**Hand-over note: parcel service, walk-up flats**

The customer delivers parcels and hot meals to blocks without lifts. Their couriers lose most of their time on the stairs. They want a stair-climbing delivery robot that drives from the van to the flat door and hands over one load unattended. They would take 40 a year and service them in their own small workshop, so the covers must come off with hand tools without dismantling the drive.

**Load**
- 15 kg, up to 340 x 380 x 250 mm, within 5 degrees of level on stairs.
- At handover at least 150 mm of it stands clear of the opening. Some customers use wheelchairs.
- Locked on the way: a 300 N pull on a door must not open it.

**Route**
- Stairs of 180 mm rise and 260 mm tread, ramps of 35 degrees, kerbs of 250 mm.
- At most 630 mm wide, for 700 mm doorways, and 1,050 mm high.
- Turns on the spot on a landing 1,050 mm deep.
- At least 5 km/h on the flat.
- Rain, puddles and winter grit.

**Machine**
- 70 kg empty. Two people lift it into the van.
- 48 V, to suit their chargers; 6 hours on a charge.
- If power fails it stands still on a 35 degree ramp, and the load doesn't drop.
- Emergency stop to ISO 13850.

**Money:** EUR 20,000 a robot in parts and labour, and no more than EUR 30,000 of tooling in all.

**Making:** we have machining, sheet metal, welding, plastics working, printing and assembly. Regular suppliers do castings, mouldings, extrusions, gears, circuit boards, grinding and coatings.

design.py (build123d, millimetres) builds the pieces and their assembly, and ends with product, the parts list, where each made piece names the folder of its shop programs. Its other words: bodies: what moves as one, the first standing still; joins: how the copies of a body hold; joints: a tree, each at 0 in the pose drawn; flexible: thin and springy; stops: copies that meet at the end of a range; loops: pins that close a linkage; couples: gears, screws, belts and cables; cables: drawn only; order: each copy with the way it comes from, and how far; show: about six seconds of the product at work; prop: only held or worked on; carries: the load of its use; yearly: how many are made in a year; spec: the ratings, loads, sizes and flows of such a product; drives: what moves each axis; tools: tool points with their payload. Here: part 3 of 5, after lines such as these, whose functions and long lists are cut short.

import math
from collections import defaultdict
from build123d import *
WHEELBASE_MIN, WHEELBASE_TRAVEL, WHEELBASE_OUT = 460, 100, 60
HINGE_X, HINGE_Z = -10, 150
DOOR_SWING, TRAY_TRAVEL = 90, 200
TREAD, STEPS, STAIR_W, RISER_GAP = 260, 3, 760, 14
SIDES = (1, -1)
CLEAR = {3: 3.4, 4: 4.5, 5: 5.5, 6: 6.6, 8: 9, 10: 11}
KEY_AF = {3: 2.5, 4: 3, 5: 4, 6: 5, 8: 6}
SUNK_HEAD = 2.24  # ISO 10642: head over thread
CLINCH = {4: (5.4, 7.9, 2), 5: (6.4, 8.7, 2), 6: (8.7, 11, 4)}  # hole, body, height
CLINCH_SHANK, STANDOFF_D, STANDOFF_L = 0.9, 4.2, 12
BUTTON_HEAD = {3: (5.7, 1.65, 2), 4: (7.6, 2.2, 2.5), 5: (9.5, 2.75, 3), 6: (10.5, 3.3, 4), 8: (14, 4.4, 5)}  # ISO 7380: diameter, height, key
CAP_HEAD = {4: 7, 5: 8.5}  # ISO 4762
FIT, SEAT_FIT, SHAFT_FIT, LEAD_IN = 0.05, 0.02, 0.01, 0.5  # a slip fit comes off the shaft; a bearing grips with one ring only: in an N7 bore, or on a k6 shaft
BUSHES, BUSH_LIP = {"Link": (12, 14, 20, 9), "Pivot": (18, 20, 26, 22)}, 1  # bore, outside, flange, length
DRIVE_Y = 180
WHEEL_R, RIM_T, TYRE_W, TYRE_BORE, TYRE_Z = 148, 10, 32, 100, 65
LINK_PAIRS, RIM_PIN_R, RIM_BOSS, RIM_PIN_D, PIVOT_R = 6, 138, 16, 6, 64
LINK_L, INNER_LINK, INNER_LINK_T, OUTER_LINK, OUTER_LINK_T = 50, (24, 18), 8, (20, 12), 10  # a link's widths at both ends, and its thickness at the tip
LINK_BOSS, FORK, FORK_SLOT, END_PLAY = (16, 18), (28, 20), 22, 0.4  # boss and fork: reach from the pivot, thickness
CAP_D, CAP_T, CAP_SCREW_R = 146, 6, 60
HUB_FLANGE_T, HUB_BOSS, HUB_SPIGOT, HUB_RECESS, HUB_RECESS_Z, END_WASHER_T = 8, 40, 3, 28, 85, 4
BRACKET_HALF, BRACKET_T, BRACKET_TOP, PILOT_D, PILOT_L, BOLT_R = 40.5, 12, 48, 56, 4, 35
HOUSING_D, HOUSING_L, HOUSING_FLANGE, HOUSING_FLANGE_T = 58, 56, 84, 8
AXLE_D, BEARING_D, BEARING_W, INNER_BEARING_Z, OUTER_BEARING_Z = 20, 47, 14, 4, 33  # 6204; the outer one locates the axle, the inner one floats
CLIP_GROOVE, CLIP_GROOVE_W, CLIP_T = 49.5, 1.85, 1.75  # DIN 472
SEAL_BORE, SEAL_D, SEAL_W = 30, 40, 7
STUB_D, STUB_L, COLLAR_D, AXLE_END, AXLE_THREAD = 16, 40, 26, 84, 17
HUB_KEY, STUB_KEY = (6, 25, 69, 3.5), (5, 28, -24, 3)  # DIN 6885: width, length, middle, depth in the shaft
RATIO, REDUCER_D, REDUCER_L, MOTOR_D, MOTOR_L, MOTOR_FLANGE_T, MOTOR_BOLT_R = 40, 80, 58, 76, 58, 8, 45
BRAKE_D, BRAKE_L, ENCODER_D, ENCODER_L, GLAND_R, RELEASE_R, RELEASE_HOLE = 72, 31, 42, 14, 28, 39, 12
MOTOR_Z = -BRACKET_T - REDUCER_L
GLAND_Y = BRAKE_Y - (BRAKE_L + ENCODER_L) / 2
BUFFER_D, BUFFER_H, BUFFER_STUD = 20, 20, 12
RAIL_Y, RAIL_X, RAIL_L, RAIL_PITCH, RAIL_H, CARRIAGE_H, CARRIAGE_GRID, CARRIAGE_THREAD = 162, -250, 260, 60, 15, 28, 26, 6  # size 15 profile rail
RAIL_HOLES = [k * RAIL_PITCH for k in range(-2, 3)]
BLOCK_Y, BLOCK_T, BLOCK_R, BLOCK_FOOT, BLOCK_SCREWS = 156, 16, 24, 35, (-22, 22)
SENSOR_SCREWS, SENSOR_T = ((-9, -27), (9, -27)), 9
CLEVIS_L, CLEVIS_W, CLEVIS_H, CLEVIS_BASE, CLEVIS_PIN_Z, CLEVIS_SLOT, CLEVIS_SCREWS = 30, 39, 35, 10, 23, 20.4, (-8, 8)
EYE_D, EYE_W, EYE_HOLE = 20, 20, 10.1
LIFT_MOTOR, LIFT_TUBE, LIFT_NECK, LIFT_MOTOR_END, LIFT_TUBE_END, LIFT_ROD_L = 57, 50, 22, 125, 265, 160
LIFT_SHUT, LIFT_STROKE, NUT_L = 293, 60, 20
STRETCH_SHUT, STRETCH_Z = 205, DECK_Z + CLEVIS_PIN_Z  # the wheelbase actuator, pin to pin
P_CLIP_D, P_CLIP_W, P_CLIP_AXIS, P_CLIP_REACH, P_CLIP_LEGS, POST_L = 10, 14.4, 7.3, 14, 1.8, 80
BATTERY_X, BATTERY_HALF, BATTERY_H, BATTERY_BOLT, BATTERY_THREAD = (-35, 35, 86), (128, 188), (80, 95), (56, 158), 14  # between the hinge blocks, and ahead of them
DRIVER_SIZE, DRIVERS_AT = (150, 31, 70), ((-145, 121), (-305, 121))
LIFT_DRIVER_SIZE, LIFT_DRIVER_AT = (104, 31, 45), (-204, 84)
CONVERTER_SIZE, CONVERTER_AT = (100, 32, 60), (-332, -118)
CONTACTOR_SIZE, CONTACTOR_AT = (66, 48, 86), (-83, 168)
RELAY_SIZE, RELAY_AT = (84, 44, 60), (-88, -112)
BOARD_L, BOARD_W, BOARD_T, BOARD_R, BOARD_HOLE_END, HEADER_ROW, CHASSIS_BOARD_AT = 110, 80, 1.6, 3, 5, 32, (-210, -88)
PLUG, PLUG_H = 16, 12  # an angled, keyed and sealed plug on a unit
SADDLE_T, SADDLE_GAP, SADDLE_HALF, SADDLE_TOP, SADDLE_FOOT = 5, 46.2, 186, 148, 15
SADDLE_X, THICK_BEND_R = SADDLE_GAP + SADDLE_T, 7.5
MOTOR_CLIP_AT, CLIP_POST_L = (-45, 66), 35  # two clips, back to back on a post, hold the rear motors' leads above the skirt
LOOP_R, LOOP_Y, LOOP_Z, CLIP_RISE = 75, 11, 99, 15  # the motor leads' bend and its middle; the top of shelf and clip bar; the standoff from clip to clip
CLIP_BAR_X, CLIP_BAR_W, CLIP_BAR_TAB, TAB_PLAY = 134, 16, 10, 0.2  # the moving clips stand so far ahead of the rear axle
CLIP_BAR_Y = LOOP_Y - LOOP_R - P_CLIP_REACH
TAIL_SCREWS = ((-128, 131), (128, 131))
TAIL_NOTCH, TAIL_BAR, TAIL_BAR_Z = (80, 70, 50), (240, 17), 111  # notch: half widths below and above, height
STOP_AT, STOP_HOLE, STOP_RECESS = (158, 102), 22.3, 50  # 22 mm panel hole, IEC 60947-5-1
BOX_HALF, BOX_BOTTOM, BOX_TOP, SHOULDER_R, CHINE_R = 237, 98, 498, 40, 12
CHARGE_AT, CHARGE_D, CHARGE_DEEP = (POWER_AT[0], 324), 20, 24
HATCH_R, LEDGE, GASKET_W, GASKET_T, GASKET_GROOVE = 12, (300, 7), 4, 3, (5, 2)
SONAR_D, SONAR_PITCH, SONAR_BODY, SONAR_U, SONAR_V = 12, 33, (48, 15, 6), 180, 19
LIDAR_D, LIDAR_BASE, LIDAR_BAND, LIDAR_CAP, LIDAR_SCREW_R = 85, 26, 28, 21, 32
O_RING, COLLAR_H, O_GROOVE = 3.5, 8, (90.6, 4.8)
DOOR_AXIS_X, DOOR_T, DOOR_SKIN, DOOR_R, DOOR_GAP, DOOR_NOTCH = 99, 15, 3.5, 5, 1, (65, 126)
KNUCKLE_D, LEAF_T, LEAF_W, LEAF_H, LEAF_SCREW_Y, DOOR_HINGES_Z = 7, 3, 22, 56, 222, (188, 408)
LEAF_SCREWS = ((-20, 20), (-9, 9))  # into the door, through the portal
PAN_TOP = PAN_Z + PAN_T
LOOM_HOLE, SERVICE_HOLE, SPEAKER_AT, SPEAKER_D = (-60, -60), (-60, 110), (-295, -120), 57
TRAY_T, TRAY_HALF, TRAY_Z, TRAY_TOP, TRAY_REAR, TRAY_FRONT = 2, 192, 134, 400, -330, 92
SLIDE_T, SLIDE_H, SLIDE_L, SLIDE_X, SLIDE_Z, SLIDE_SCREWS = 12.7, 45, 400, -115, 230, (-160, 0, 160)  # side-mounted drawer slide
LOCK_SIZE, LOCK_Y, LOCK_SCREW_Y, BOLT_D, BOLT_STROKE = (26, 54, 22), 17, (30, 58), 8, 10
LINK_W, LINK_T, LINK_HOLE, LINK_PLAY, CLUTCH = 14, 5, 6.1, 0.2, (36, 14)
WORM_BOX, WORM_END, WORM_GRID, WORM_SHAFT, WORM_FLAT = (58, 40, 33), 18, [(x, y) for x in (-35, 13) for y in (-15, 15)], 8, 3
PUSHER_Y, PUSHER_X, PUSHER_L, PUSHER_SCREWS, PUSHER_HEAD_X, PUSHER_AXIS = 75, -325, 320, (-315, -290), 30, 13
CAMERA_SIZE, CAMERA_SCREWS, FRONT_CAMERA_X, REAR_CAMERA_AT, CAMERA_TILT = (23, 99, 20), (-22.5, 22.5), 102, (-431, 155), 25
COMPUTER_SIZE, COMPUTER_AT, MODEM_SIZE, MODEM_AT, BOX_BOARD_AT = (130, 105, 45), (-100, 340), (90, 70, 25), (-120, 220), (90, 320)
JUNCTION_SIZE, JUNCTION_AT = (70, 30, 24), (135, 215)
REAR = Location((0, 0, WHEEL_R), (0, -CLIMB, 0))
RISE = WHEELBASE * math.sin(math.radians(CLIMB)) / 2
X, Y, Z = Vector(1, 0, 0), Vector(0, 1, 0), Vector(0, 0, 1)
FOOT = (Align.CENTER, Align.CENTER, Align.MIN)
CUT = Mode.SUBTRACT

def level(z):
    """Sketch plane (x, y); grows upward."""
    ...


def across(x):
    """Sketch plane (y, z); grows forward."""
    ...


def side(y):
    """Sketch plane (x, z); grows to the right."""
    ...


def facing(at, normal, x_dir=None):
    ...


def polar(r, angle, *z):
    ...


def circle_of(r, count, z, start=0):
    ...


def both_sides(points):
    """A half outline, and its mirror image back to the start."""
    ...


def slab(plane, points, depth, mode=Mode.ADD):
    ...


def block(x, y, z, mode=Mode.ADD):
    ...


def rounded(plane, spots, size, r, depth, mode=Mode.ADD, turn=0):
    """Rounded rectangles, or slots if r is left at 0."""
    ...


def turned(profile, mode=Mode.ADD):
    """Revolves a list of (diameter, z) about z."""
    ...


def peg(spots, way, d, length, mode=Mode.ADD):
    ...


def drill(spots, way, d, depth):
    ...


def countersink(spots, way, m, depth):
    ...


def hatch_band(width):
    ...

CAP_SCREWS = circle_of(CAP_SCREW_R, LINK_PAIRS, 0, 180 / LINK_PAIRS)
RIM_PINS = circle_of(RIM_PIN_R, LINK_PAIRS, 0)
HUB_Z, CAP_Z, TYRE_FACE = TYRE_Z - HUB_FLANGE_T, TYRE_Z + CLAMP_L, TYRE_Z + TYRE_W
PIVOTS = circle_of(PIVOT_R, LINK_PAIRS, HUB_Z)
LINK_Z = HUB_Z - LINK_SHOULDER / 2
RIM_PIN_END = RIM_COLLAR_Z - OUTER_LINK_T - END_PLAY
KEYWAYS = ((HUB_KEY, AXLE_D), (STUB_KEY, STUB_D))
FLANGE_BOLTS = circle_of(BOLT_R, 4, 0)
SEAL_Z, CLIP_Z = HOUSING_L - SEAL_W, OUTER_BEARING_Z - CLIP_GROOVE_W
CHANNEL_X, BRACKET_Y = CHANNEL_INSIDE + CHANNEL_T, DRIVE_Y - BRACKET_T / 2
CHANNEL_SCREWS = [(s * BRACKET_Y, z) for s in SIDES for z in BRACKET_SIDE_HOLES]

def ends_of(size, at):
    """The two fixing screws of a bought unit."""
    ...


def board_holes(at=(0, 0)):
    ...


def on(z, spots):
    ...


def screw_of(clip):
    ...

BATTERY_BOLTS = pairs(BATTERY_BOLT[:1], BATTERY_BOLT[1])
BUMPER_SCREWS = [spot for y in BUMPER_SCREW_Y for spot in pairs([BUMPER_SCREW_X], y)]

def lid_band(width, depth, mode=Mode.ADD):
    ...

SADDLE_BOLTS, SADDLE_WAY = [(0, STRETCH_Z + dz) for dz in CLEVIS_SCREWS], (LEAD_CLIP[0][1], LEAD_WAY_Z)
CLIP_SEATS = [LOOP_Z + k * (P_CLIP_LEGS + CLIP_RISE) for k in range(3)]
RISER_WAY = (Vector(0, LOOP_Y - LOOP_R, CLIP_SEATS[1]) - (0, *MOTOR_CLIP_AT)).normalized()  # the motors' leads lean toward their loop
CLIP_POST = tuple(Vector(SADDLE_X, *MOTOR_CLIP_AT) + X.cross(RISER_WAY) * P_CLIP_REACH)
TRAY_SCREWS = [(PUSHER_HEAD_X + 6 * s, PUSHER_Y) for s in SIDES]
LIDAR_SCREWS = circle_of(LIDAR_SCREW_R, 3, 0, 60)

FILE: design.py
# ---- Standard parts
def hexagon(z, flats, depth, mode=Mode.ADD):
    with BuildSketch(level(z)) as sketch:
        RegularPolygon(flats / 2, 6, major_radius=False)
    extrude(sketch.sketch, depth, mode=mode)


def shank(m, length):
    return [(0, -length), (0.8 * m, -length), (m, 0.1 * m - length)]


def make_button_screw(m, length, collar=0):
    d, h, key = BUTTON_HEAD[m]
    with BuildPart() as screw:
        turned([*shank(m, length), (m, 0), (d, 0), (d, 0.15 * h), (0.9 * d, 0.42 * h), (0.7 * d, 0.75 * h), (0.44 * d, h), (0, h)])
        if collar:
            Cylinder(collar / 2, 0.8, align=FOOT)
        hexagon(h, key, -0.6 * h, CUT)
    return screw.part


def make_cap_screw(m, length):
    with BuildPart() as screw:
        turned([*shank(m, length), (m, 0), (CAP_HEAD[m], 0), (CAP_HEAD[m], 0.9 * m), (0.9 * CAP_HEAD[m], m), (0, m)])
        hexagon(m, KEY_AF[m], -0.55 * m, CUT)
    return screw.part


def make_sunk_screw(m, length):
    with BuildPart() as screw:
        turned([*shank(m, length), (m, (1 - SUNK_HEAD) * m / 2), (SUNK_HEAD * m, 0), (0, 0)])
        hexagon(0, BUTTON_HEAD[m][2], -0.44 * m, CUT)
    return screw.part


def make_set_screw():
    with BuildPart() as screw:
        turned([*shank(4, 6), (4, 0), (0, 0)])
        hexagon(0, 2, -2.3, CUT)
    return screw.part


def make_shoulder_screw(d, length, m, thread, low_head=0):  # its shoulder seats on z = 0
    head, height = d + (4 if d < 8 else 6), low_head or 0.75 * d
    with BuildPart() as screw:
        turned([*shank(m, thread), (m, 0), (d, 0), (d, length), (head, length), (head, length + height - 0.5), (head - 1, length + height), (0, length + height)])
        hexagon(length + height, d / 2, -height / 2, CUT)
    return screw.part


def make_clinch_nut(m):
    hole, d, h = CLINCH[m]
    with BuildPart() as nut:
        turned([(m, -CLINCH_SHANK), (hole, -CLINCH_SHANK), (hole, 0), (d, 0), (d, h), (m, h)])
    return nut.part


def make_lock_nut():
    with BuildPart() as nut:
        hexagon(0, 16, 8.4)
        turned([(0, 8.4), (15, 8.4), (15, 10), (12.8, 11.4), (0, 11.4)])
        drill([(0, 0, 0)], Z, 10, 11.4)
    return nut.part


def make_key(width, length):
    with BuildPart() as key:
        rounded(level(0), [(0, 0)], (length, width), 0, width)
        chamfer(key.edges().group_by(Axis.Z)[0] + key.edges().group_by(Axis.Z)[-1], 0.3)
    return key.part


def make_circlip():
    with BuildPart() as clip:
        with BuildSketch():
            Circle(CLIP_GROOVE / 2)
            with Locations((0, -0.9)):
                Circle(CLIP_GROOVE / 2 - 3.5, mode=CUT)
            with Locations((0, -21.3)):
                Rectangle(17, 6.4)
            Circle(CLIP_GROOVE / 2, mode=Mode.INTERSECT)
            Rectangle(7.3, CLIP_GROOVE, align=(Align.CENTER, Align.MAX), mode=CUT)
            with Locations((-6.1, -20.5), (6.1, -20.5)):
                Circle(1.25, mode=CUT)
        extrude(amount=CLIP_T)
    return clip.part


def make_shaft_seal():  # its rubber coat and its lip are drawn as sold, before they are squeezed
    with BuildPart() as seal:
        turned([(SEAL_D - 3, 0), (SEAL_D + 0.2, 0), (SEAL_D + 0.2, SEAL_W), (SEAL_BORE + 1, SEAL_W), (SEAL_BORE - 0.6, 2.5), (SEAL_BORE + 1, 1.5), (SEAL_BORE + 3, 1.5), (SEAL_BORE + 3, SEAL_W - 1.5), (SEAL_D - 3, SEAL_W - 1.5)])
    return seal.part


def make_bush(shaft, seat, collar, length):  # its flange seats on z = 0
    bore, d = shaft + FIT, seat + 0.08
    with BuildPart() as bush:
        turned([(bore, BUSH_LIP - length), (d, BUSH_LIP - length), (d, 0), (collar, 0), (collar, BUSH_LIP), (bore, BUSH_LIP)])
    return bush.part


def make_dowel(d, length):
    with BuildPart() as dowel:
        Cylinder(d / 2, length, align=FOOT)
        chamfer(dowel.edges().filter_by(GeomType.CIRCLE), d / 10)
    return dowel.part


def make_buffer():
    with BuildPart() as buffer:
        turned([*shank(6, BUFFER_STUD), (6, 0), (BUFFER_D, 0), (BUFFER_D, BUFFER_H), (0, BUFFER_H)])
    return buffer.part

def make_grommet(hole, t, bore):  # its lip seats on z = 0, and its barb snaps through the hole
    with BuildPart() as grommet:
        turned([(bore, -t - 2), (hole - 1, -t - 2), (hole + 1.4, -t), (hole, -t), (hole, 0), (hole + 5, 0), (hole + 5, 2), (bore, 2)])
    return grommet.part


def make_p_clip():  # the cable runs along y; band and lining are drawn as one
    with BuildPart() as clip:
        rounded(level(0), [(P_CLIP_REACH / 2, 0)], (P_CLIP_REACH + 12, 12), 0, P_CLIP_LEGS)
        peg([(0, -P_CLIP_W / 2, P_CLIP_AXIS)], Y, P_CLIP_D + 6.2, P_CLIP_W)
        split(bisect_by=Plane.XY)
        drill([(0, -P_CLIP_W / 2, P_CLIP_AXIS)], Y, P_CLIP_D, P_CLIP_W)
        drill([(P_CLIP_REACH, 0, 0)], Z, 5.3, P_CLIP_LEGS)
    return clip.part


def make_standoff(length, flats, stud):
    with BuildPart() as standoff:
        hexagon(0, flats, length)
        peg([(0, 0, 0)], -Z, 5, stud)
        drill([(0, 0, length)], -Z, 5, 10)
    return standoff.part


def make_o_ring():
    with BuildPart() as seal:
        Torus((LIDAR_D + O_RING) / 2, O_RING / 2)
    return seal.part


def make_hatch_gasket():
    with BuildPart() as gasket:
        extrude(hatch_band(GASKET_W), GASKET_T, dir=Z)
    return gasket.part


def make_lid_gasket():
    with BuildPart() as gasket:
        lid_band(GASKET_W, GASKET_T)
    return gasket.part


def make_disc(d, h):
    with BuildPart() as disc:
        Cylinder(d / 2, h, align=FOOT)
    return disc.part


def make_strip(length, width, height):
    with BuildPart() as strip:
        Box(length, width, height, align=FOOT)
    return strip.part


# ---- The wheel's gear motor: the reducer in the drive's frame, the motor from its flange
MOTOR_BOLTS = circle_of(MOTOR_BOLT_R, 4, 0, 45)
REDUCER_FACE, REDUCER_BORE, ROTOR_D, ROTOR_SHAFT, MOTOR_PILOT = -BRACKET_T, 32, 40, (15, 14, 22), (50, 3)
BRAKE_END, MOTOR_END = -MOTOR_L - BRAKE_L, -MOTOR_L - BRAKE_L - ENCODER_L


def make_reducer_case():
    nose = REDUCER_FACE + PILOT_L
    with BuildPart() as case:
        rounded(level(MOTOR_Z), [(0, 0)], (REDUCER_D, REDUCER_D), 8, 11)
        turned([(0, MOTOR_Z), (REDUCER_D - 1, MOTOR_Z), (REDUCER_D - 1, REDUCER_FACE), (PILOT_D - FIT, REDUCER_FACE), (PILOT_D - FIT, nose), (0, nose)])
        turned([(0, MOTOR_Z), (MOTOR_PILOT[0], MOTOR_Z), (MOTOR_PILOT[0], MOTOR_Z + 4), (26, MOTOR_Z + 4), (26, -58), (60, -58), (60, -18), (REDUCER_BORE, -18), (REDUCER_BORE, nose), (0, nose)], CUT)
        drill(on(REDUCER_FACE, [p[:2] for p in FLANGE_BOLTS]), -Z, 5, 12)
        drill(on(MOTOR_Z, [p[:2] for p in MOTOR_BOLTS]), Z, 5, 11)
    return case.part


def make_reducer_output():
    with BuildPart() as output:
        turned([(0, -44), (58, -44), (58, -18.1), (REDUCER_BORE - 0.1, -18.1), (REDUCER_BORE - 0.1, -9), (STUB_D, -9), (STUB_D, -STUB_L - 1), (0, -STUB_L - 1)])
        block((0, STUB_D / 2 + 2.3), (-STUB_KEY[0] / 2, STUB_KEY[0] / 2), (-STUB_L - 1, 0), CUT)
    return output.part


def make_reducer_input():
    d, depth = ROTOR_SHAFT[1], MOTOR_Z + ROTOR_SHAFT[2] + 1
    with BuildPart() as sun:
        turned([(d, MOTOR_Z + 4), (25.9, MOTOR_Z + 4), (25.9, -57.9), (40, -57.9), (40, -44.1), (0, -44.1), (0, depth), (d, depth)])
        block((0, d / 2 + 2.3), (-2.5, 2.5), (MOTOR_Z, depth), CUT)
    return sun.part


def make_motor_case():
    with BuildPart() as case:
        rounded(level(-MOTOR_FLANGE_T), [(0, 0)], (REDUCER_D, REDUCER_D), 8, MOTOR_FLANGE_T)
        turned([(0, -MOTOR_L), (MOTOR_D, -MOTOR_L), (MOTOR_D, 0), (MOTOR_PILOT[0] - FIT, 0), (MOTOR_PILOT[0] - FIT, MOTOR_PILOT[1]), (0, MOTOR_PILOT[1])])
        drill([(0, 0, -6)], -Z, MOTOR_D - 6, MOTOR_L - 12)
        drill([(0, 0, -MOTOR_L)], Z, ROTOR_SHAFT[0] + 0.1, MOTOR_L + MOTOR_PILOT[1])
        drill(MOTOR_BOLTS, -Z, CLEAR[5], MOTOR_FLANGE_T)
    return case.part


def make_motor_stator():
    with BuildPart() as stator:
        with BuildSketch(level(12 - MOTOR_L)):
            Circle(MOTOR_D / 2 - 3)
            Circle(ROTOR_D / 2 + 0.5, mode=CUT)
            with PolarLocations(ROTOR_D / 2 + 5, 12):
                Rectangle(12, 4, mode=CUT)
        extrude(amount=MOTOR_L - 24)
    return stator.part


def make_motor_rotor():
    d, tip, length = ROTOR_SHAFT
    with BuildPart() as rotor:
        turned([(0, MOTOR_END + 3), (d, MOTOR_END + 3), (d, 6.1 - MOTOR_L), (22, 6.1 - MOTOR_L), (22, 12 - MOTOR_L), (ROTOR_D, 12 - MOTOR_L), (ROTOR_D, -12), (22, -12), (22, -6.1),
                (d, -6.1), (d, MOTOR_PILOT[1]), (tip - FIT, MOTOR_PILOT[1]), (tip - FIT, length), (0, length)])
        rounded(across(0), [(0, length - 9)], (16, 5), 0, tip / 2 + 2, turn=90)  # its key
    return rotor.part


def make_motor_brake():  # a quarter turn of the cam on either side holds it open, so that a dead robot can be pushed
    with BuildPart() as brake:
        turned([(20, BRAKE_END), (BRAKE_D, BRAKE_END), (BRAKE_D, -MOTOR_L), (BRAKE_D - 12, -MOTOR_L), (BRAKE_D - 12, -MOTOR_L - 5.4), (20, -MOTOR_L - 5.4)])
        for s in SIDES:
            cam = Plane((0, s * RELEASE_R, BRAKE_END + BRAKE_L / 2), z_dir=-s * Y)
            peg([cam.origin], cam.z_dir, 10, 6)
            with BuildSketch(cam) as socket:
                RegularPolygon(KEY_AF[6] / 2, 6, major_radius=False)
            extrude(socket.sketch, 4, mode=CUT)
    return brake.part


def make_brake_disc():
    with BuildPart() as disc:
        turned([(ROTOR_SHAFT[0], -MOTOR_L - 5.2), (BRAKE_D - 16, -MOTOR_L - 5.2), (BRAKE_D - 16, -MOTOR_L - 0.2), (ROTOR_SHAFT[0], -MOTOR_L - 0.2)])
    return disc.part


def make_motor_encoder():  # the motor's own lead leaves by this gland, and plugs in at the driver
    with BuildPart() as encoder:
        peg([(0, 0, MOTOR_END)], Z, ENCODER_D, ENCODER_L)
        peg([(0, 0, MOTOR_END + ENCODER_L / 2)], X, 13, GLAND_R)
        drill([(0, 0, MOTOR_END + 2)], Z, 20, ENCODER_L)
    return encoder.part


# ---- Actuators: z runs from the rear pin along the rod
def eye(z, neck):
    peg([(0, EYE_W / 2, z)], -Y, EYE_D, EYE_W)
    block((-EYE_D / 2, EYE_D / 2), (-EYE_W / 2, EYE_W / 2), (z, z + neck))
    drill([(0, EYE_W / 2, z)], -Y, EYE_HOLE, EYE_W)


def push_rod(length):
    """Its front pin is the origin; the screw's nut at its tail ends the stroke both ways."""
    with BuildPart() as rod:
        turned([(0, -length), (26, -length), (26, NUT_L - length), (EYE_D - 1, NUT_L - length), (EYE_D - 1, -12), (0, -12)])
        eye(0, -14)
    return rod.part


def barrel(tail, stroke, end):
    turned([(0, tail), (26.1, tail), (26.1, tail + NUT_L + stroke), (EYE_D - 0.9, tail + NUT_L + stroke), (EYE_D - 0.9, end), (0, end)], CUT)


LIFT_SOCKET = (0, LIFT_MOTOR / 2 + 6, LIFT_NECK + 8)  # close to the rear pin, where it swings least


def make_lift_motor():
    with BuildPart() as motor:
        rounded(level(LIFT_NECK), [(0, 0)], (LIFT_MOTOR, LIFT_MOTOR), 8, LIFT_MOTOR_END - LIFT_NECK)
        eye(0, LIFT_NECK)
        peg([LIFT_SOCKET], -Y, 12, 8)
    return motor.part


def make_lift_tube():
    with BuildPart() as tube:
        rounded(level(LIFT_MOTOR_END), [(0, 0)], (LIFT_TUBE, LIFT_TUBE), 5, LIFT_TUBE_END - LIFT_MOTOR_END)
        with Locations((0, 0, LIFT_MOTOR_END)), PolarLocations(LIFT_TUBE / 2, 4), Locations((0, -8), (0, 8)):  # the extrusion's grooves end at its cap
            Box(6, 5, LIFT_TUBE_END - LIFT_MOTOR_END - 16, align=FOOT, mode=CUT)
        barrel(LIFT_SHUT - LIFT_ROD_L, LIFT_STROKE, LIFT_TUBE_END)
    return tube.part


def make_lift_rod():
    return push_rod(LIFT_ROD_L)


STRETCH_MOTOR_Y, STRETCH_ROD_L, STRETCH_GEARBOX = 38, 157, (14, 30, 44)  # gearbox: from the pin, length, width
STRETCH_MOTOR_END = sum(STRETCH_GEARBOX[:2]) + 58


def make_wheelbase_actuator():
    start, length, width = STRETCH_GEARBOX
    with BuildPart() as case:
        rounded(level(start + 2), [(0, STRETCH_MOTOR_Y / 2)], (STRETCH_MOTOR_Y + width, width), 0, length - 2, turn=90)
        peg([(0, 0, start + length)], Z, 33, STRETCH_SHUT - 17 - start - length)
        peg([(0, STRETCH_MOTOR_Y, STRETCH_MOTOR_END)], -Z, 38, STRETCH_MOTOR_END - start - length)
        eye(0, start + 2)
        barrel(STRETCH_SHUT - STRETCH_ROD_L, WHEELBASE_TRAVEL, STRETCH_SHUT)
    return case.part


def make_wheelbase_rod():
    return push_rod(STRETCH_ROD_L)


PUSHER_NUT_X = PUSHER_X + 75


def make_tray_actuator():
    with BuildPart() as case:
        rounded(across(PUSHER_X), [(0, PUSHER_AXIS)], (30, 2 * PUSHER_AXIS), 3, PUSHER_L)
        drill([(PUSHER_NUT_X, 0, PUSHER_AXIS)], X, 16.1, NUT_L + TRAY_TRAVEL)
        drill([(PUSHER_NUT_X, 0, PUSHER_AXIS)], X, 10.1, PUSHER_L)
        drill([(x, 0, 0) for x in PUSHER_SCREWS], Z, 4, 8)
    return case.part


def make_tray_rod():
    top = TRAY_Z - PAN_TOP
    with BuildPart() as rod:
        peg([(PUSHER_NUT_X, 0, PUSHER_AXIS)], X, 16, NUT_L)
        peg([(PUSHER_NUT_X, 0, PUSHER_AXIS)], X, 10, PUSHER_HEAD_X - PUSHER_NUT_X)
        block((PUSHER_HEAD_X - 12, PUSHER_HEAD_X + 12), (-8, 8), (PUSHER_AXIS - 7, top))
        drill([(x, 0, top) for x, _ in TRAY_SCREWS], -Z, 3, 8)
    return rod.part


WORM_TAIL = WORM_END - WORM_BOX[0] - 52


def make_door_motor():  # mounting face on z = 0, shaft up
    length, width, height = WORM_BOX
    with BuildPart() as motor:
        rounded(level(-height), [(WORM_END - length / 2, 0)], (length, width), 3, height)
        peg([(WORM_TAIL, 0, -height / 2)], X, 31.5, 52)
        peg([(0, 0, 0)], Z, 13, 1)
        peg([(0, 0, -height)], -Z, *CLUTCH)  # slip clutch and potentiometer
        drill([(0, 0, -height)], Z, WORM_SHAFT + 0.1, height + 1)
        drill(on(0, WORM_GRID), -Z, 4, 7)
    return motor.part


def make_door_motor_shaft():
    with BuildPart() as shaft:
        peg([(0, 0, -WORM_BOX[2])], Z, WORM_SHAFT, WORM_BOX[2] + 15)
        block((WORM_FLAT, WORM_SHAFT), (-WORM_SHAFT, WORM_SHAFT), (3, 15), CUT)
    return shaft.part


LOCK_THREADS = [(0, y - LOCK_Y, LOCK_SIZE[2] / 2) for y in LOCK_SCREW_Y]


def make_lock_case():  # the bolt leaves its face at y = 0
    width, length, height = LOCK_SIZE
    with BuildPart() as case:
        rounded(side(length), [(0, 0)], (width, height), 1.5, length)
        drill([(0, 0, 0)], Y, BOLT_D + 0.1, 20)
        drill([(0, 20, 0)], Y, BOLT_D + 2.1, 12 + BOLT_STROKE)
        drill(LOCK_THREADS, -Z, 3, 5)
    return case.part


def make_lock_bolt():  # sprung out; the coil draws it in
    with BuildPart() as bolt:
        peg([(0, -BOLT_STROKE, 0)], Y, BOLT_D, 20 + BOLT_STROKE)
        chamfer(bolt.edges().sort_by(Axis.Y)[0], 1.5)
        peg([(0, 20, 0)], Y, BOLT_D + 2, 12)
    return bolt.part


# ---- Guides and hinges
RAIL = both_sides([(RAIL_H / 2, 0), (RAIL_H / 2, 8), (RAIL_H / 2 - 1.5, 10), (RAIL_H / 2, 12), (RAIL_H / 2, RAIL_H)])
RAIL_SEAT = RAIL_H - 5.3


def make_rail():
    with BuildPart() as rail:
        slab(across(-RAIL_L / 2), RAIL, RAIL_L)
        drill([(x, 0, 0) for x in RAIL_HOLES], Z, CLEAR[4], RAIL_H)
        drill([(x, 0, RAIL_SEAT) for x in RAIL_HOLES], Z, 7.5, RAIL_H)
    return rail.part


def make_carriage():
    with BuildPart() as carriage:
        block((-30.7, 30.7), (-17, 17), (4.3, CARRIAGE_H))
        slab(across(-31), [(y + math.copysign(FIT, y), z + FIT * (z == RAIL_H)) for y, z in RAIL], 62, CUT)
        drill([(i * CARRIAGE_GRID / 2, j * CARRIAGE_GRID / 2, CARRIAGE_H) for i in SIDES for j in SIDES], -Z, 4, CARRIAGE_THREAD)
    return carriage.part


def make_slide_channel():  # its back on y = 0
    with BuildPart() as channel:
        slab(across(-SLIDE_L / 2), [(y, z) for z, y in both_sides([(SLIDE_H / 2, 0), (SLIDE_H / 2, -10), (11.1, -10), (11.1, -8.6), (14.1, -8.6), (14.1, -4.5)])], SLIDE_L)
        drill([(x, 0, 0) for x in SLIDE_SCREWS], -Y, 4, 4.5)
    return channel.part


def make_slide_runner():
    with BuildPart() as runner:
        slab(across(-SLIDE_L / 2), [(y, z) for z, y in both_sides([(11, -SLIDE_T), (11, -8.5), (14, -8.5), (14, -4.6)])], SLIDE_L)
        drill([(x, -SLIDE_T, 0) for x in SLIDE_SCREWS], Y, 3, SLIDE_T)
    return runner.part


LEAF_HOLE_Y, KNUCKLE_L = LEAF_SCREW_Y - BOX_HALF, LEAF_H / 2


def make_fixed_leaf():  # the door's screws are reached through its two large holes
    r = KNUCKLE_D / 2
    with BuildPart() as leaf:
        block((-r, LEAF_T - r), (-LEAF_W, 0), (-LEAF_H / 2, LEAF_H / 2))
        Cylinder(r, LEAF_H)
        Cylinder(r + 0.2, KNUCKLE_L + 0.2, mode=CUT)
        Cylinder(1.5, LEAF_H)
        drill([(-r, LEAF_HOLE_Y, z) for z in LEAF_SCREWS[1]], X, 3, LEAF_T)
        drill([(-r, LEAF_HOLE_Y, z) for z in LEAF_SCREWS[0]], X, 10, LEAF_T)
    return leaf.part


def make_moving_leaf():
    r = KNUCKLE_D / 2
    with BuildPart() as leaf:
        block((r - LEAF_T, r), (-LEAF_W, 0), (-LEAF_H / 2, LEAF_H / 2))
        for s in SIDES:
            block((-KNUCKLE_D, KNUCKLE_D), (-r - 0.2, r), (s * KNUCKLE_L / 2, s * LEAF_H), CUT)
        Cylinder(r, KNUCKLE_L)
        Cylinder(1.5 + FIT, KNUCKLE_L, mode=CUT)
        countersink([(r - LEAF_T, LEAF_HOLE_Y, z) for z in LEAF_SCREWS[0]], X, 4, LEAF_T)
    return leaf.part


# ---- Electric units
def plugs_of(size, count, rows=1):
    """Where a unit's angled plugs stand on its top, row by row."""
    pitch = (size[0] - PLUG - 4) / max(count - 1, 1)
    return [((k - (count - 1) / 2) * pitch, ((rows - 1) / 2 - row) * size[1] / rows) for row in range(rows) for k in range(count)]


DRIVER_PLUGS, LIFT_DRIVER_PLUGS, CONVERTER_PLUGS, RELAY_PLUGS = plugs_of(DRIVER_SIZE, 6), plugs_of(LIFT_DRIVER_SIZE, 5), plugs_of(CONVERTER_SIZE, 2), plugs_of(RELAY_SIZE, 3, 2)
COMPUTER_PLUGS, JUNCTION_PLUGS, ONE_PLUG = plugs_of(COMPUTER_SIZE, 6), plugs_of(JUNCTION_SIZE, 3), [(0, 0)]


def make_unit(size, plugs, fins=0):  # a sealed case with two M4 threads underneath
    with BuildPart() as unit:
        rounded(level(0), [(0, 0)], size[:2], 3, size[2])
        rounded(level(size[2]), plugs, (PLUG, PLUG), 2, PLUG_H)
        drill(on(0, ends_of(size, (0, 0))), Z, 4, 9)
        for k in range(fins):
            for s in SIDES:
                block((-size[0], size[0]), (s * (size[1] / 2 - 5), s * size[1]), (12 + 8 * k, 16 + 8 * k), CUT)
    return unit.part


SOCKET_L, MAIN_LEAD_Y, MAIN_LEAD_Z = 6, 174, 33
BATTERY_SOCKET, BATTERY_PLUGS = (BATTERY_X[1], MAIN_LEAD_Y, 70), {"service": (HINGE_X, 56), "CAN": (-22, 114), "interlock": (-22, -114)}
CONTACTOR_PLUGS = {"battery": ((CONTACTOR_SIZE[0] / 2, MAIN_LEAD_Y - CONTACTOR_AT[1], MAIN_LEAD_Z), X), "coil": ((22, -CONTACTOR_SIZE[1] / 2, 58), -Y),
                   **{name: ((-CONTACTOR_SIZE[0] / 2, y, z), -X) for name, y, z in (("front", -10, 76), ("rear", 10, 76), ("lift", -10, 51), ("converter", 10, 51))}}


def make_contactor():  # a sealed case with the contactor and a fuse for each outlet
    with BuildPart() as case:
        rounded(level(0), [(0, 0)], CONTACTOR_SIZE[:2], 3, CONTACTOR_SIZE[2])
        drill(on(0, ends_of(CONTACTOR_SIZE, (0, 0))), Z, 4, 9)
        for at, way in CONTACTOR_PLUGS.values():
            rounded(Plane(at, x_dir=Z, z_dir=way), ONE_PLUG, (PLUG, PLUG), 2, PLUG_H)
    return case.part


def make_battery():  # 13 x 5 cells 21700 stand nested in 250 x 116 x 73; the protection board lies over them in the high part, fuses and threads in its ends
    with BuildPart() as battery:
        for rear, front, half, height in zip(BATTERY_X, BATTERY_X[1:], BATTERY_HALF, BATTERY_H):
            rounded(across(rear), [(0, height / 2)], (2 * half, height), 4, front - rear)
        rounded(across(BATTERY_X[1]), [(y, 0) for _, y in BUMPER_SCREWS], (16, 12), 2, BATTERY_X[2] - BATTERY_X[1], CUT)  # it slides out over the bumper's nuts
        drill(on(0, BATTERY_BOLTS), Z, 6, BATTERY_THREAD)
        peg([BATTERY_SOCKET], -X, 24, SOCKET_L)
        rounded(level(BATTERY_H[0]), BATTERY_PLUGS.values(), (PLUG, PLUG), 2, PLUG_H)
    return battery.part


def make_hinge_encoder():  # reads the magnet in the left hinge pin
    with BuildPart() as encoder:
        rounded(level(-BLOCK_T - SENSOR_T), [(0, -10)], (28, 46), 4, SENSOR_T)
        drill(on(-BLOCK_T, SENSOR_SCREWS), -Z, CLEAR[3], SENSOR_T)
        drill(on(-BLOCK_T - 6, SENSOR_SCREWS), -Z, 6.5, SENSOR_T)
    return encoder.part


STOP_DEEP, STOP_RISE, STOP_TRAVEL = 47, 32, 5


def make_stop_button():  # its collar seats on z = 0
    with BuildPart() as body:
        turned([(0, -13), (22, -13), (22, 0), (29.5, 0), (29.5, 10), (27.5, 11), (18.3, 11), (18.3, 4), (0, 4)])
    return body.part


def make_stop_head():
    with BuildPart() as head:
        peg([(0, 0, STOP_RISE)], -Z, 40, 15)
        fillet(head.edges().group_by(Axis.Z)[-1], 8)
        drill(circle_of(20.6, 24, STOP_RISE - 15), Z, 3, 15)  # flutes for the twist
        peg([(0, 0, 4 + STOP_TRAVEL)], Z, 18.2, 15)
    return head.part


def make_stop_contacts():
    with BuildPart() as contacts:
        rounded(level(-19), [(0, 0)], (29.5, 29.5), 2, 6)
        block((-19, 19), (-10, 10), (-STOP_DEEP, -19))
    return contacts.part


POWER_DEEP, POWER_TRAVEL = 37, 2.5


def make_power_switch():  # its head seats on z = 0
    with BuildPart() as body:
        turned([(0, -30), (17, -30), (17, -16), (19, -16), (19, 0), (22, 0), (22, 1.2), (20.4, 2), (14.7, 2), (14.7, -0.5 - POWER_TRAVEL), (0, -0.5 - POWER_TRAVEL)])
        for x in (-4.75, 0, 4.75):
            block((x - 0.25, x + 0.25), (-1.4, 1.4), (-POWER_DEEP, -30))
    return body.part


def make_panel_nut(d, flats):
    with BuildPart() as nut:
        hexagon(0, flats, 3)
        drill([(0, 0, 0)], Z, d, 3)
    return nut.part


def make_charge_socket():  # its flange seats on z = 0, and its cap is shut
    with BuildPart() as socket:
        turned([(0, -CHARGE_DEEP), (17, -CHARGE_DEEP), (17, -14), (CHARGE_D, -14), (CHARGE_D, 0), (28, 0), (28, 3), (22, 3), (22, 5), (26, 5), (26, 13), (24, 14), (0, 14)])
    return socket.part


def make_camera():  # it looks along x from x = 0
    depth, width, height = CAMERA_SIZE
    with BuildPart() as camera:
        rounded(across(-depth), [(0, height / 2)], (width, height), 6, depth)
        drill([(0, y, height / 2) for y in (-32, 0, 18, 32)], -X, 9, 1)
        drill([(-depth / 2, y, 0) for y in CAMERA_SCREWS], Z, 4, 8)
    return camera.part


def make_sonar():
    with BuildPart() as sonar:
        rounded(level(-SONAR_BODY[2]), [(0, 0)], SONAR_BODY[:2], 0, SONAR_BODY[2])
        peg([(s * SONAR_PITCH / 2, 0, 0) for s in SIDES], Z, SONAR_D, DOOR_SKIN)
    return sonar.part


def make_speaker():  # its rim on z = 0
    with BuildPart() as speaker:
        turned([(SPEAKER_D - 8, 0), (SPEAKER_D, 0), (SPEAKER_D, 3), (32, 10), (32, 17), (0, 17), (0, 7), (16, 7)])
    return speaker.part


def make_lidar_base():
    with BuildPart() as base:
        Cylinder(LIDAR_D / 2, LIDAR_BASE, align=FOOT)
        drill(LIDAR_SCREWS, Z, 4, 8)
        peg([(0, 0, 0)], -Z, 14, 10)  # socket
    return base.part


def make_lidar_cap():
    with BuildPart() as cap:
        Cylinder(LIDAR_D / 2, LIDAR_CAP, align=FOOT)
        fillet(cap.edges().group_by(Axis.Z)[-1], 2)
        with Locations((0, 0, 4)), PolarLocations(LIDAR_D / 2, 36):  # cooling fins
            Box(24, 3, LIDAR_CAP, align=FOOT, mode=CUT)
    return cap.part


def make_stair():
    first = WHEEL_R + RISER_GAP
    steps = [(first + k * TREAD, (k + up) * RISE) for k in range(STEPS) for up in (0, 1)]
    with BuildPart() as stair:
        slab(side(STAIR_W / 2), [*steps, (first + STEPS * TREAD, STEPS * RISE), (first + STEPS * TREAD, 0)], STAIR_W)
    return stair.part


# ---- Where each copy stands, what it moves with, and when it is put on
PLACES, BODIES, JOINS = defaultdict(list), {"rear axle": []}, []
HERE = Location()


class Bench:
    """A group that is built aside, in its own frame."""

    def __init__(self, name, frame, body):
        self.name, self.frame, self.body, self.steps = name, frame, body, []

    def at(self, *spot):
        return list((self.frame * Pos(*spot)).position)

    def way(self, along):
        return list(Vector(self.at(along)) - self.frame.position)

    def copy(self, piece, place=HERE, body=None):
        PLACES[piece].append(self.frame * place)
        name = f"{piece}-{len(PLACES[piece])}"
        BODIES.setdefault(body or self.body, []).append(name)
        return name

    def put(self, copies, way, travel):
        move = {"path": [self.way(leg) for leg in way]} if isinstance(way, list) else {"from": self.way(way), "travel": travel}
        self.steps.append({"put": copies, **(move if self.steps else {})})
        return copies

    def fit(self, piece, place=HERE, way=Z, travel=60, join=None, body=None):
        """One copy, or one at each of several places; join is (the other copy, how)."""
        copies = self.put([self.copy(piece, p, body) for p in (place if isinstance(place, list) else [place])], way, travel)
        JOINS.extend([name, *join] for name in copies if join)
        return copies[0]

    def screw(self, piece, spots, way, travel=30, body=None):  # every screw into metal carries a locking patch
        return self.fit(piece, [facing(p, -way) for p in spots], -way, travel, body=body)

    def clinch(self, m, spots, way, sheet):
        self.fit(f"Clinch nut M{m}", [facing(p, way) for p in spots], way, 10, (sheet, "press"))

    def grommet(self, kind, spots, way, sheet):
        self.fit(f"{kind} grommet", [facing(p, way) for p in spots], way, 15, (sheet, "snap"))

    def take(self, other, way, travel):
        self.steps.append({"group": other.name, "steps": other.steps})
        self.put(["@" + other.name], way, travel)

    def aside(self, name, place=HERE, body=None):
        return Bench(name, self.frame * place, body or self.body)


def bearing(bench, name, z, way, shaft_body):
    return bench.put([bench.copy(f"{name} outer ring", Pos(0, 0, z)), bench.copy(f"{name} inner ring", Pos(0, 0, z), shaft_body)], way, 60)


def toward(start, end, z):
    return Location((start[0], start[1], z), (0, 0, math.degrees(math.atan2(end[1] - start[1], end[0] - start[0]))))


JOINTS, DRIVES, COUPLES, LOOPS, STOPS, WHEELS = [], [], [], [], [], []


def joint(name, kind, parent, child, at, axis, span=None, **more):
    JOINTS.append({"name": name, "type": kind, "on": parent, "moves": child, "at": list(at), "axis": list(axis), **({"range": list(span)} if span else {}), **more})


def build_drive(axle, s, corner):
    wheel, rotor = f"{corner} wheel", f"{corner} rotor"
    bench = axle.aside(f"{corner} drive", facing((0, s * DRIVE_Y, 0), s * Y, -s * X))
    housing = bench.fit("Bearing housing")
    rings = [bearing(bench, "Wheel bearing", OUTER_BEARING_Z, -Z, wheel)[1]]
    bench.fit("Circlip", Pos(0, 0, OUTER_BEARING_Z - CLIP_T), -Z)
    bench.fit("Bearing spacer", Pos(0, 0, INNER_BEARING_Z + BEARING_W), -Z, body=wheel)
    rings.append(bearing(bench, "Wheel bearing", INNER_BEARING_Z, -Z, wheel)[1])
    shaft = bench.fit("Axle", HERE, -Z, 100, body=wheel)
    JOINS.extend([name, shaft, "press"] for name in rings)
    bench.fit("Shaft seal", Pos(0, 0, SEAL_Z), Z, 50, (housing, "press"))
    for piece, ((_, _, middle, depth), d) in zip(("Hub key", "Reducer key"), KEYWAYS):
        bench.fit(piece, facing((d / 2 - depth, 0, middle), X, Z), X, 40, body=wheel)
    bench.fit("Drive bracket", HERE, -Z)
    flange = Location((0, 0, MOTOR_Z), (0, 0, 90 - 90 * s))
    _, output, sun = bench.put([bench.copy("Reducer case"), bench.copy("Reducer output", body=wheel), bench.copy("Reducer input", Rot(0, 0, 90 - 90 * s), rotor)], -Z, 50)
    bench.screw("Cap screw M5x30", [(x, y, HOUSING_FLANGE_T) for x, y, _ in FLANGE_BOLTS], -Z, 120)
    motor = bench.put([*[bench.copy(piece, flange) for piece in ("Motor stator", "Motor case", "Motor brake", "Motor encoder")],
                       *[bench.copy(piece, flange, rotor) for piece in ("Brake disc", "Motor rotor")]], -Z, 40)
    bench.screw("Cap screw M5x16", [(x, y, MOTOR_Z - MOTOR_FLANGE_T) for x, y, _ in MOTOR_BOLTS], Z, 120)
    joint(wheel, "hinge", axle.body, wheel, bench.at(0, 0, OUTER_BEARING_Z), Y)
    joint(rotor, "hinge", axle.body, rotor, bench.at(0, 0, MOTOR_Z), Y)
    COUPLES.append({"follows": rotor, "drive": wheel, "ratio": RATIO, "between": [sun, output], "unit": True})
    DRIVES.append({"joint": wheel, "by": [motor[0], motor[-1]], "rated": 30, "peak": 75, "speed": 640, "brake": True})
    WHEELS.append((corner, bench.frame))
    return bench


def build_axle(end, frame, body, sides):
    axle = Bench(f"{end} axle", frame, body)
    channel = axle.fit("Axle channel")
    for s, hand in zip(SIDES, sides):
        axle.take(build_drive(axle, s, f"{end} {hand}"), Z, 110)
    axle.grommet("Motor", [(-CHANNEL_X, s * GLAND_Y, 0) for s in SIDES], -X, channel)
    for s in SIDES:
        axle.fit("Bracket shim", [facing((s * BRACKET_HALF, y, 0), s * X, Z) for y in (BRACKET_Y, -BRACKET_Y)], Z, 90)
        axle.screw("Button screw M5x12", [(s * CHANNEL_X, y, z) for y, z in CHANNEL_SCREWS], -s * X)
    return axle


def mount_wheel(robot, corner, frame):  # the links fold where a step dents the rim; they stand in the wheel's body
    bench = Bench(f"{corner} wheel", frame, f"{corner} wheel")
    half = (RIM_PIN_R - PIVOT_R) / 2
    knees = [Vector(PIVOT_R + half, math.sqrt(LINK_L**2 - half**2)).rotate(Axis.Z, 360 * k / LINK_PAIRS) for k in range(LINK_PAIRS)]
    knees, rim = [(p.X, p.Y) for p in knees], [p[:2] for p in RIM_PINS]
    bench.fit("Hub")
    bench.fit("Tyre", Location((0, 0, TYRE_Z + TYRE_W / 2), (180 * corner.endswith("left"), 0, 0)))
    bench.fit("Tyre spacer", [Pos(x, y, TYRE_Z) for x, y, _ in CAP_SCREWS])
    bench.fit("Rim pin", [Pos(p) for p in on(TYRE_Z, rim)], -Z)
    bench.screw("Rim screw", on(TYRE_FACE, rim), -Z)
    for k, (pivot, knee, tip) in enumerate(zip(PIVOTS, knees, rim), 1):
        pair, root = bench.aside(f"{corner} links {k}"), toward(pivot, knee, LINK_Z)
        inner = pair.fit("Inner link", root)
        for s in SIDES:
            pair.fit("Link bush", root * facing((0, 0, s * LINK_BOSS[1] / 2), s * Z), s * Z, 15, (inner, "press"))
        pair.fit("Outer link", toward(knee, tip, LINK_Z), (Vector(tip) - Vector(knee)).normalized(), 30)
        pair.fit("Knee pin", Pos(*knee, LINK_Z - FORK[1] / 2), Z, 30, (inner, "press"))
        bench.take(pair, -Z, 30)
    bench.screw("Wheel link screw", PIVOTS, Z, 40)
    bench.screw("Rim screw", on(TYRE_Z + RIM_PIN_END, rim), Z)
    outside = Bench(corner, frame, bench.body)
    outside.steps = robot.steps
    outside.take(bench, Z, 60)
    outside.fit("Axle washer", Pos(0, 0, HUB_RECESS_Z))
    outside.screw("Button screw M8x20", [(0, 0, HUB_RECESS_Z + END_WASHER_T)], -Z)
    outside.fit("Hub cap", Pos(0, 0, CAP_Z))
    outside.screw("Sunk screw M6x45", [(x, y, CAP_Z + CAP_T) for x, y, _ in CAP_SCREWS], -Z, 60)


def pin_clevis(bench, place, travel, body=None):
    spot = (place * Pos(0, CLEVIS_SLOT / 2, CLEVIS_PIN_Z)).position
    bench.screw("Clevis screw", [spot], Plane(place).y_dir, travel, body)


def fit_board(bench, sheet, seat, t):
    """The board's four standoffs; returns the board's place on them; seat lies on the sheet's near face."""
    bench.fit("Board standoff", [seat * Pos(x, y, -t) for x, y in board_holes()], -Plane(seat).z_dir, 20, (sheet, "press"))
    return seat * Pos(0, 0, STANDOFF_L - t)


def screw_board(bench, place):
    up = Plane(place).z_dir
    bench.fit("IO board", place, up, 80)
    bench.screw("Button screw M3x6", [(place * Pos(x, y, BOARD_T)).position for x, y in board_holes()], -up, 80)


def fit_clips(bench, clips, seats):
    """P-clips one over the other: a standoff clamps each of the lower ones, and a screw the last."""
    for clip, z, fixing in zip(clips, seats, ["Clip standoff"] * (len(clips) - 1) + ["Button screw M5x8"]):
        bench.fit("P-clip", facing((*clip[0], z), Z, polar(1, clip[1])), Z, 20)
        bench.screw(fixing, on(z + P_CLIP_LEGS, [screw_of(clip)]), -Z)

def build_rear_frame():
    bench = Bench("rear frame", REAR, "rear frame")
    saddle = bench.fit("Saddle")
    bench.clinch(4, [(-SADDLE_GAP, y, z) for y, z in TAIL_SCREWS], X, saddle)
    cheek = bench.fit("Saddle cheek", HERE, X, 30, (saddle, "weld"))  # TIG fillet welds
    for s, piece in zip(SIDES, ("Left arm", "Right arm")):
        JOINS.append([bench.fit(piece, HERE, s * Y, 60, (saddle, "weld")), cheek, "weld"])
    bench.fit("Clip bar", Pos(0, CLIP_BAR_Y, LOOP_Z), X, 30, (cheek, "weld"))
    bench.grommet("Saddle", [(SADDLE_X, *SADDLE_WAY)], X, cheek)
    bench.screw("Clip post", [CLIP_POST], -X)
    legs = SADDLE_X + CLIP_POST_L + P_CLIP_LEGS
    for s in SIDES[::-1]:
        bench.fit("P-clip", facing((legs, *MOTOR_CLIP_AT), s * X, X.cross(RISER_WAY)), X, 30)
    bench.screw("Button screw M5x12", [(legs + P_CLIP_LEGS, *CLIP_POST[1:])], -X)
    inboard, outboard = (((CLIP_BAR_X, CLIP_BAR_Y + s * P_CLIP_REACH), 180 + 90 * s) for s in SIDES)
    fit_clips(bench, [inboard, inboard, outboard], CLIP_SEATS)
    bench.fit("Clevis", STRETCH_HEAD, X)
    bench.screw("Button screw M6x16", [(SADDLE_GAP, y, z) for y, z in SADDLE_BOLTS], X, 40)
    panel = facing((-SADDLE_X, *STOP_AT), -X, Y)
    head, button = bench.put([bench.copy("Stop head", panel, "stop head"), bench.copy("Stop button", panel)], -X, 30)
    from_below = [15 * X, -80 * Y, -140 * Z]
    bench.fit("Stop nut", panel * Pos(0, 0, -SADDLE_T - 6), from_below)
    bench.fit("Stop contacts", panel, from_below)
    joint("stop button", "slide", "rear frame", "stop head", bench.at(panel.position), bench.way(X), (0, STOP_TRAVEL), holds_by=[head, button])
    bench.fit("Tail light strip", facing((-SADDLE_X, 0, TAIL_BAR_Z), -X, Y), -X, 20, (saddle, "glue"))
    return bench


STRETCH_HEAD = facing((SADDLE_X, 0, STRETCH_Z), X, Z)  # its pin goes in from the left, away from the clips
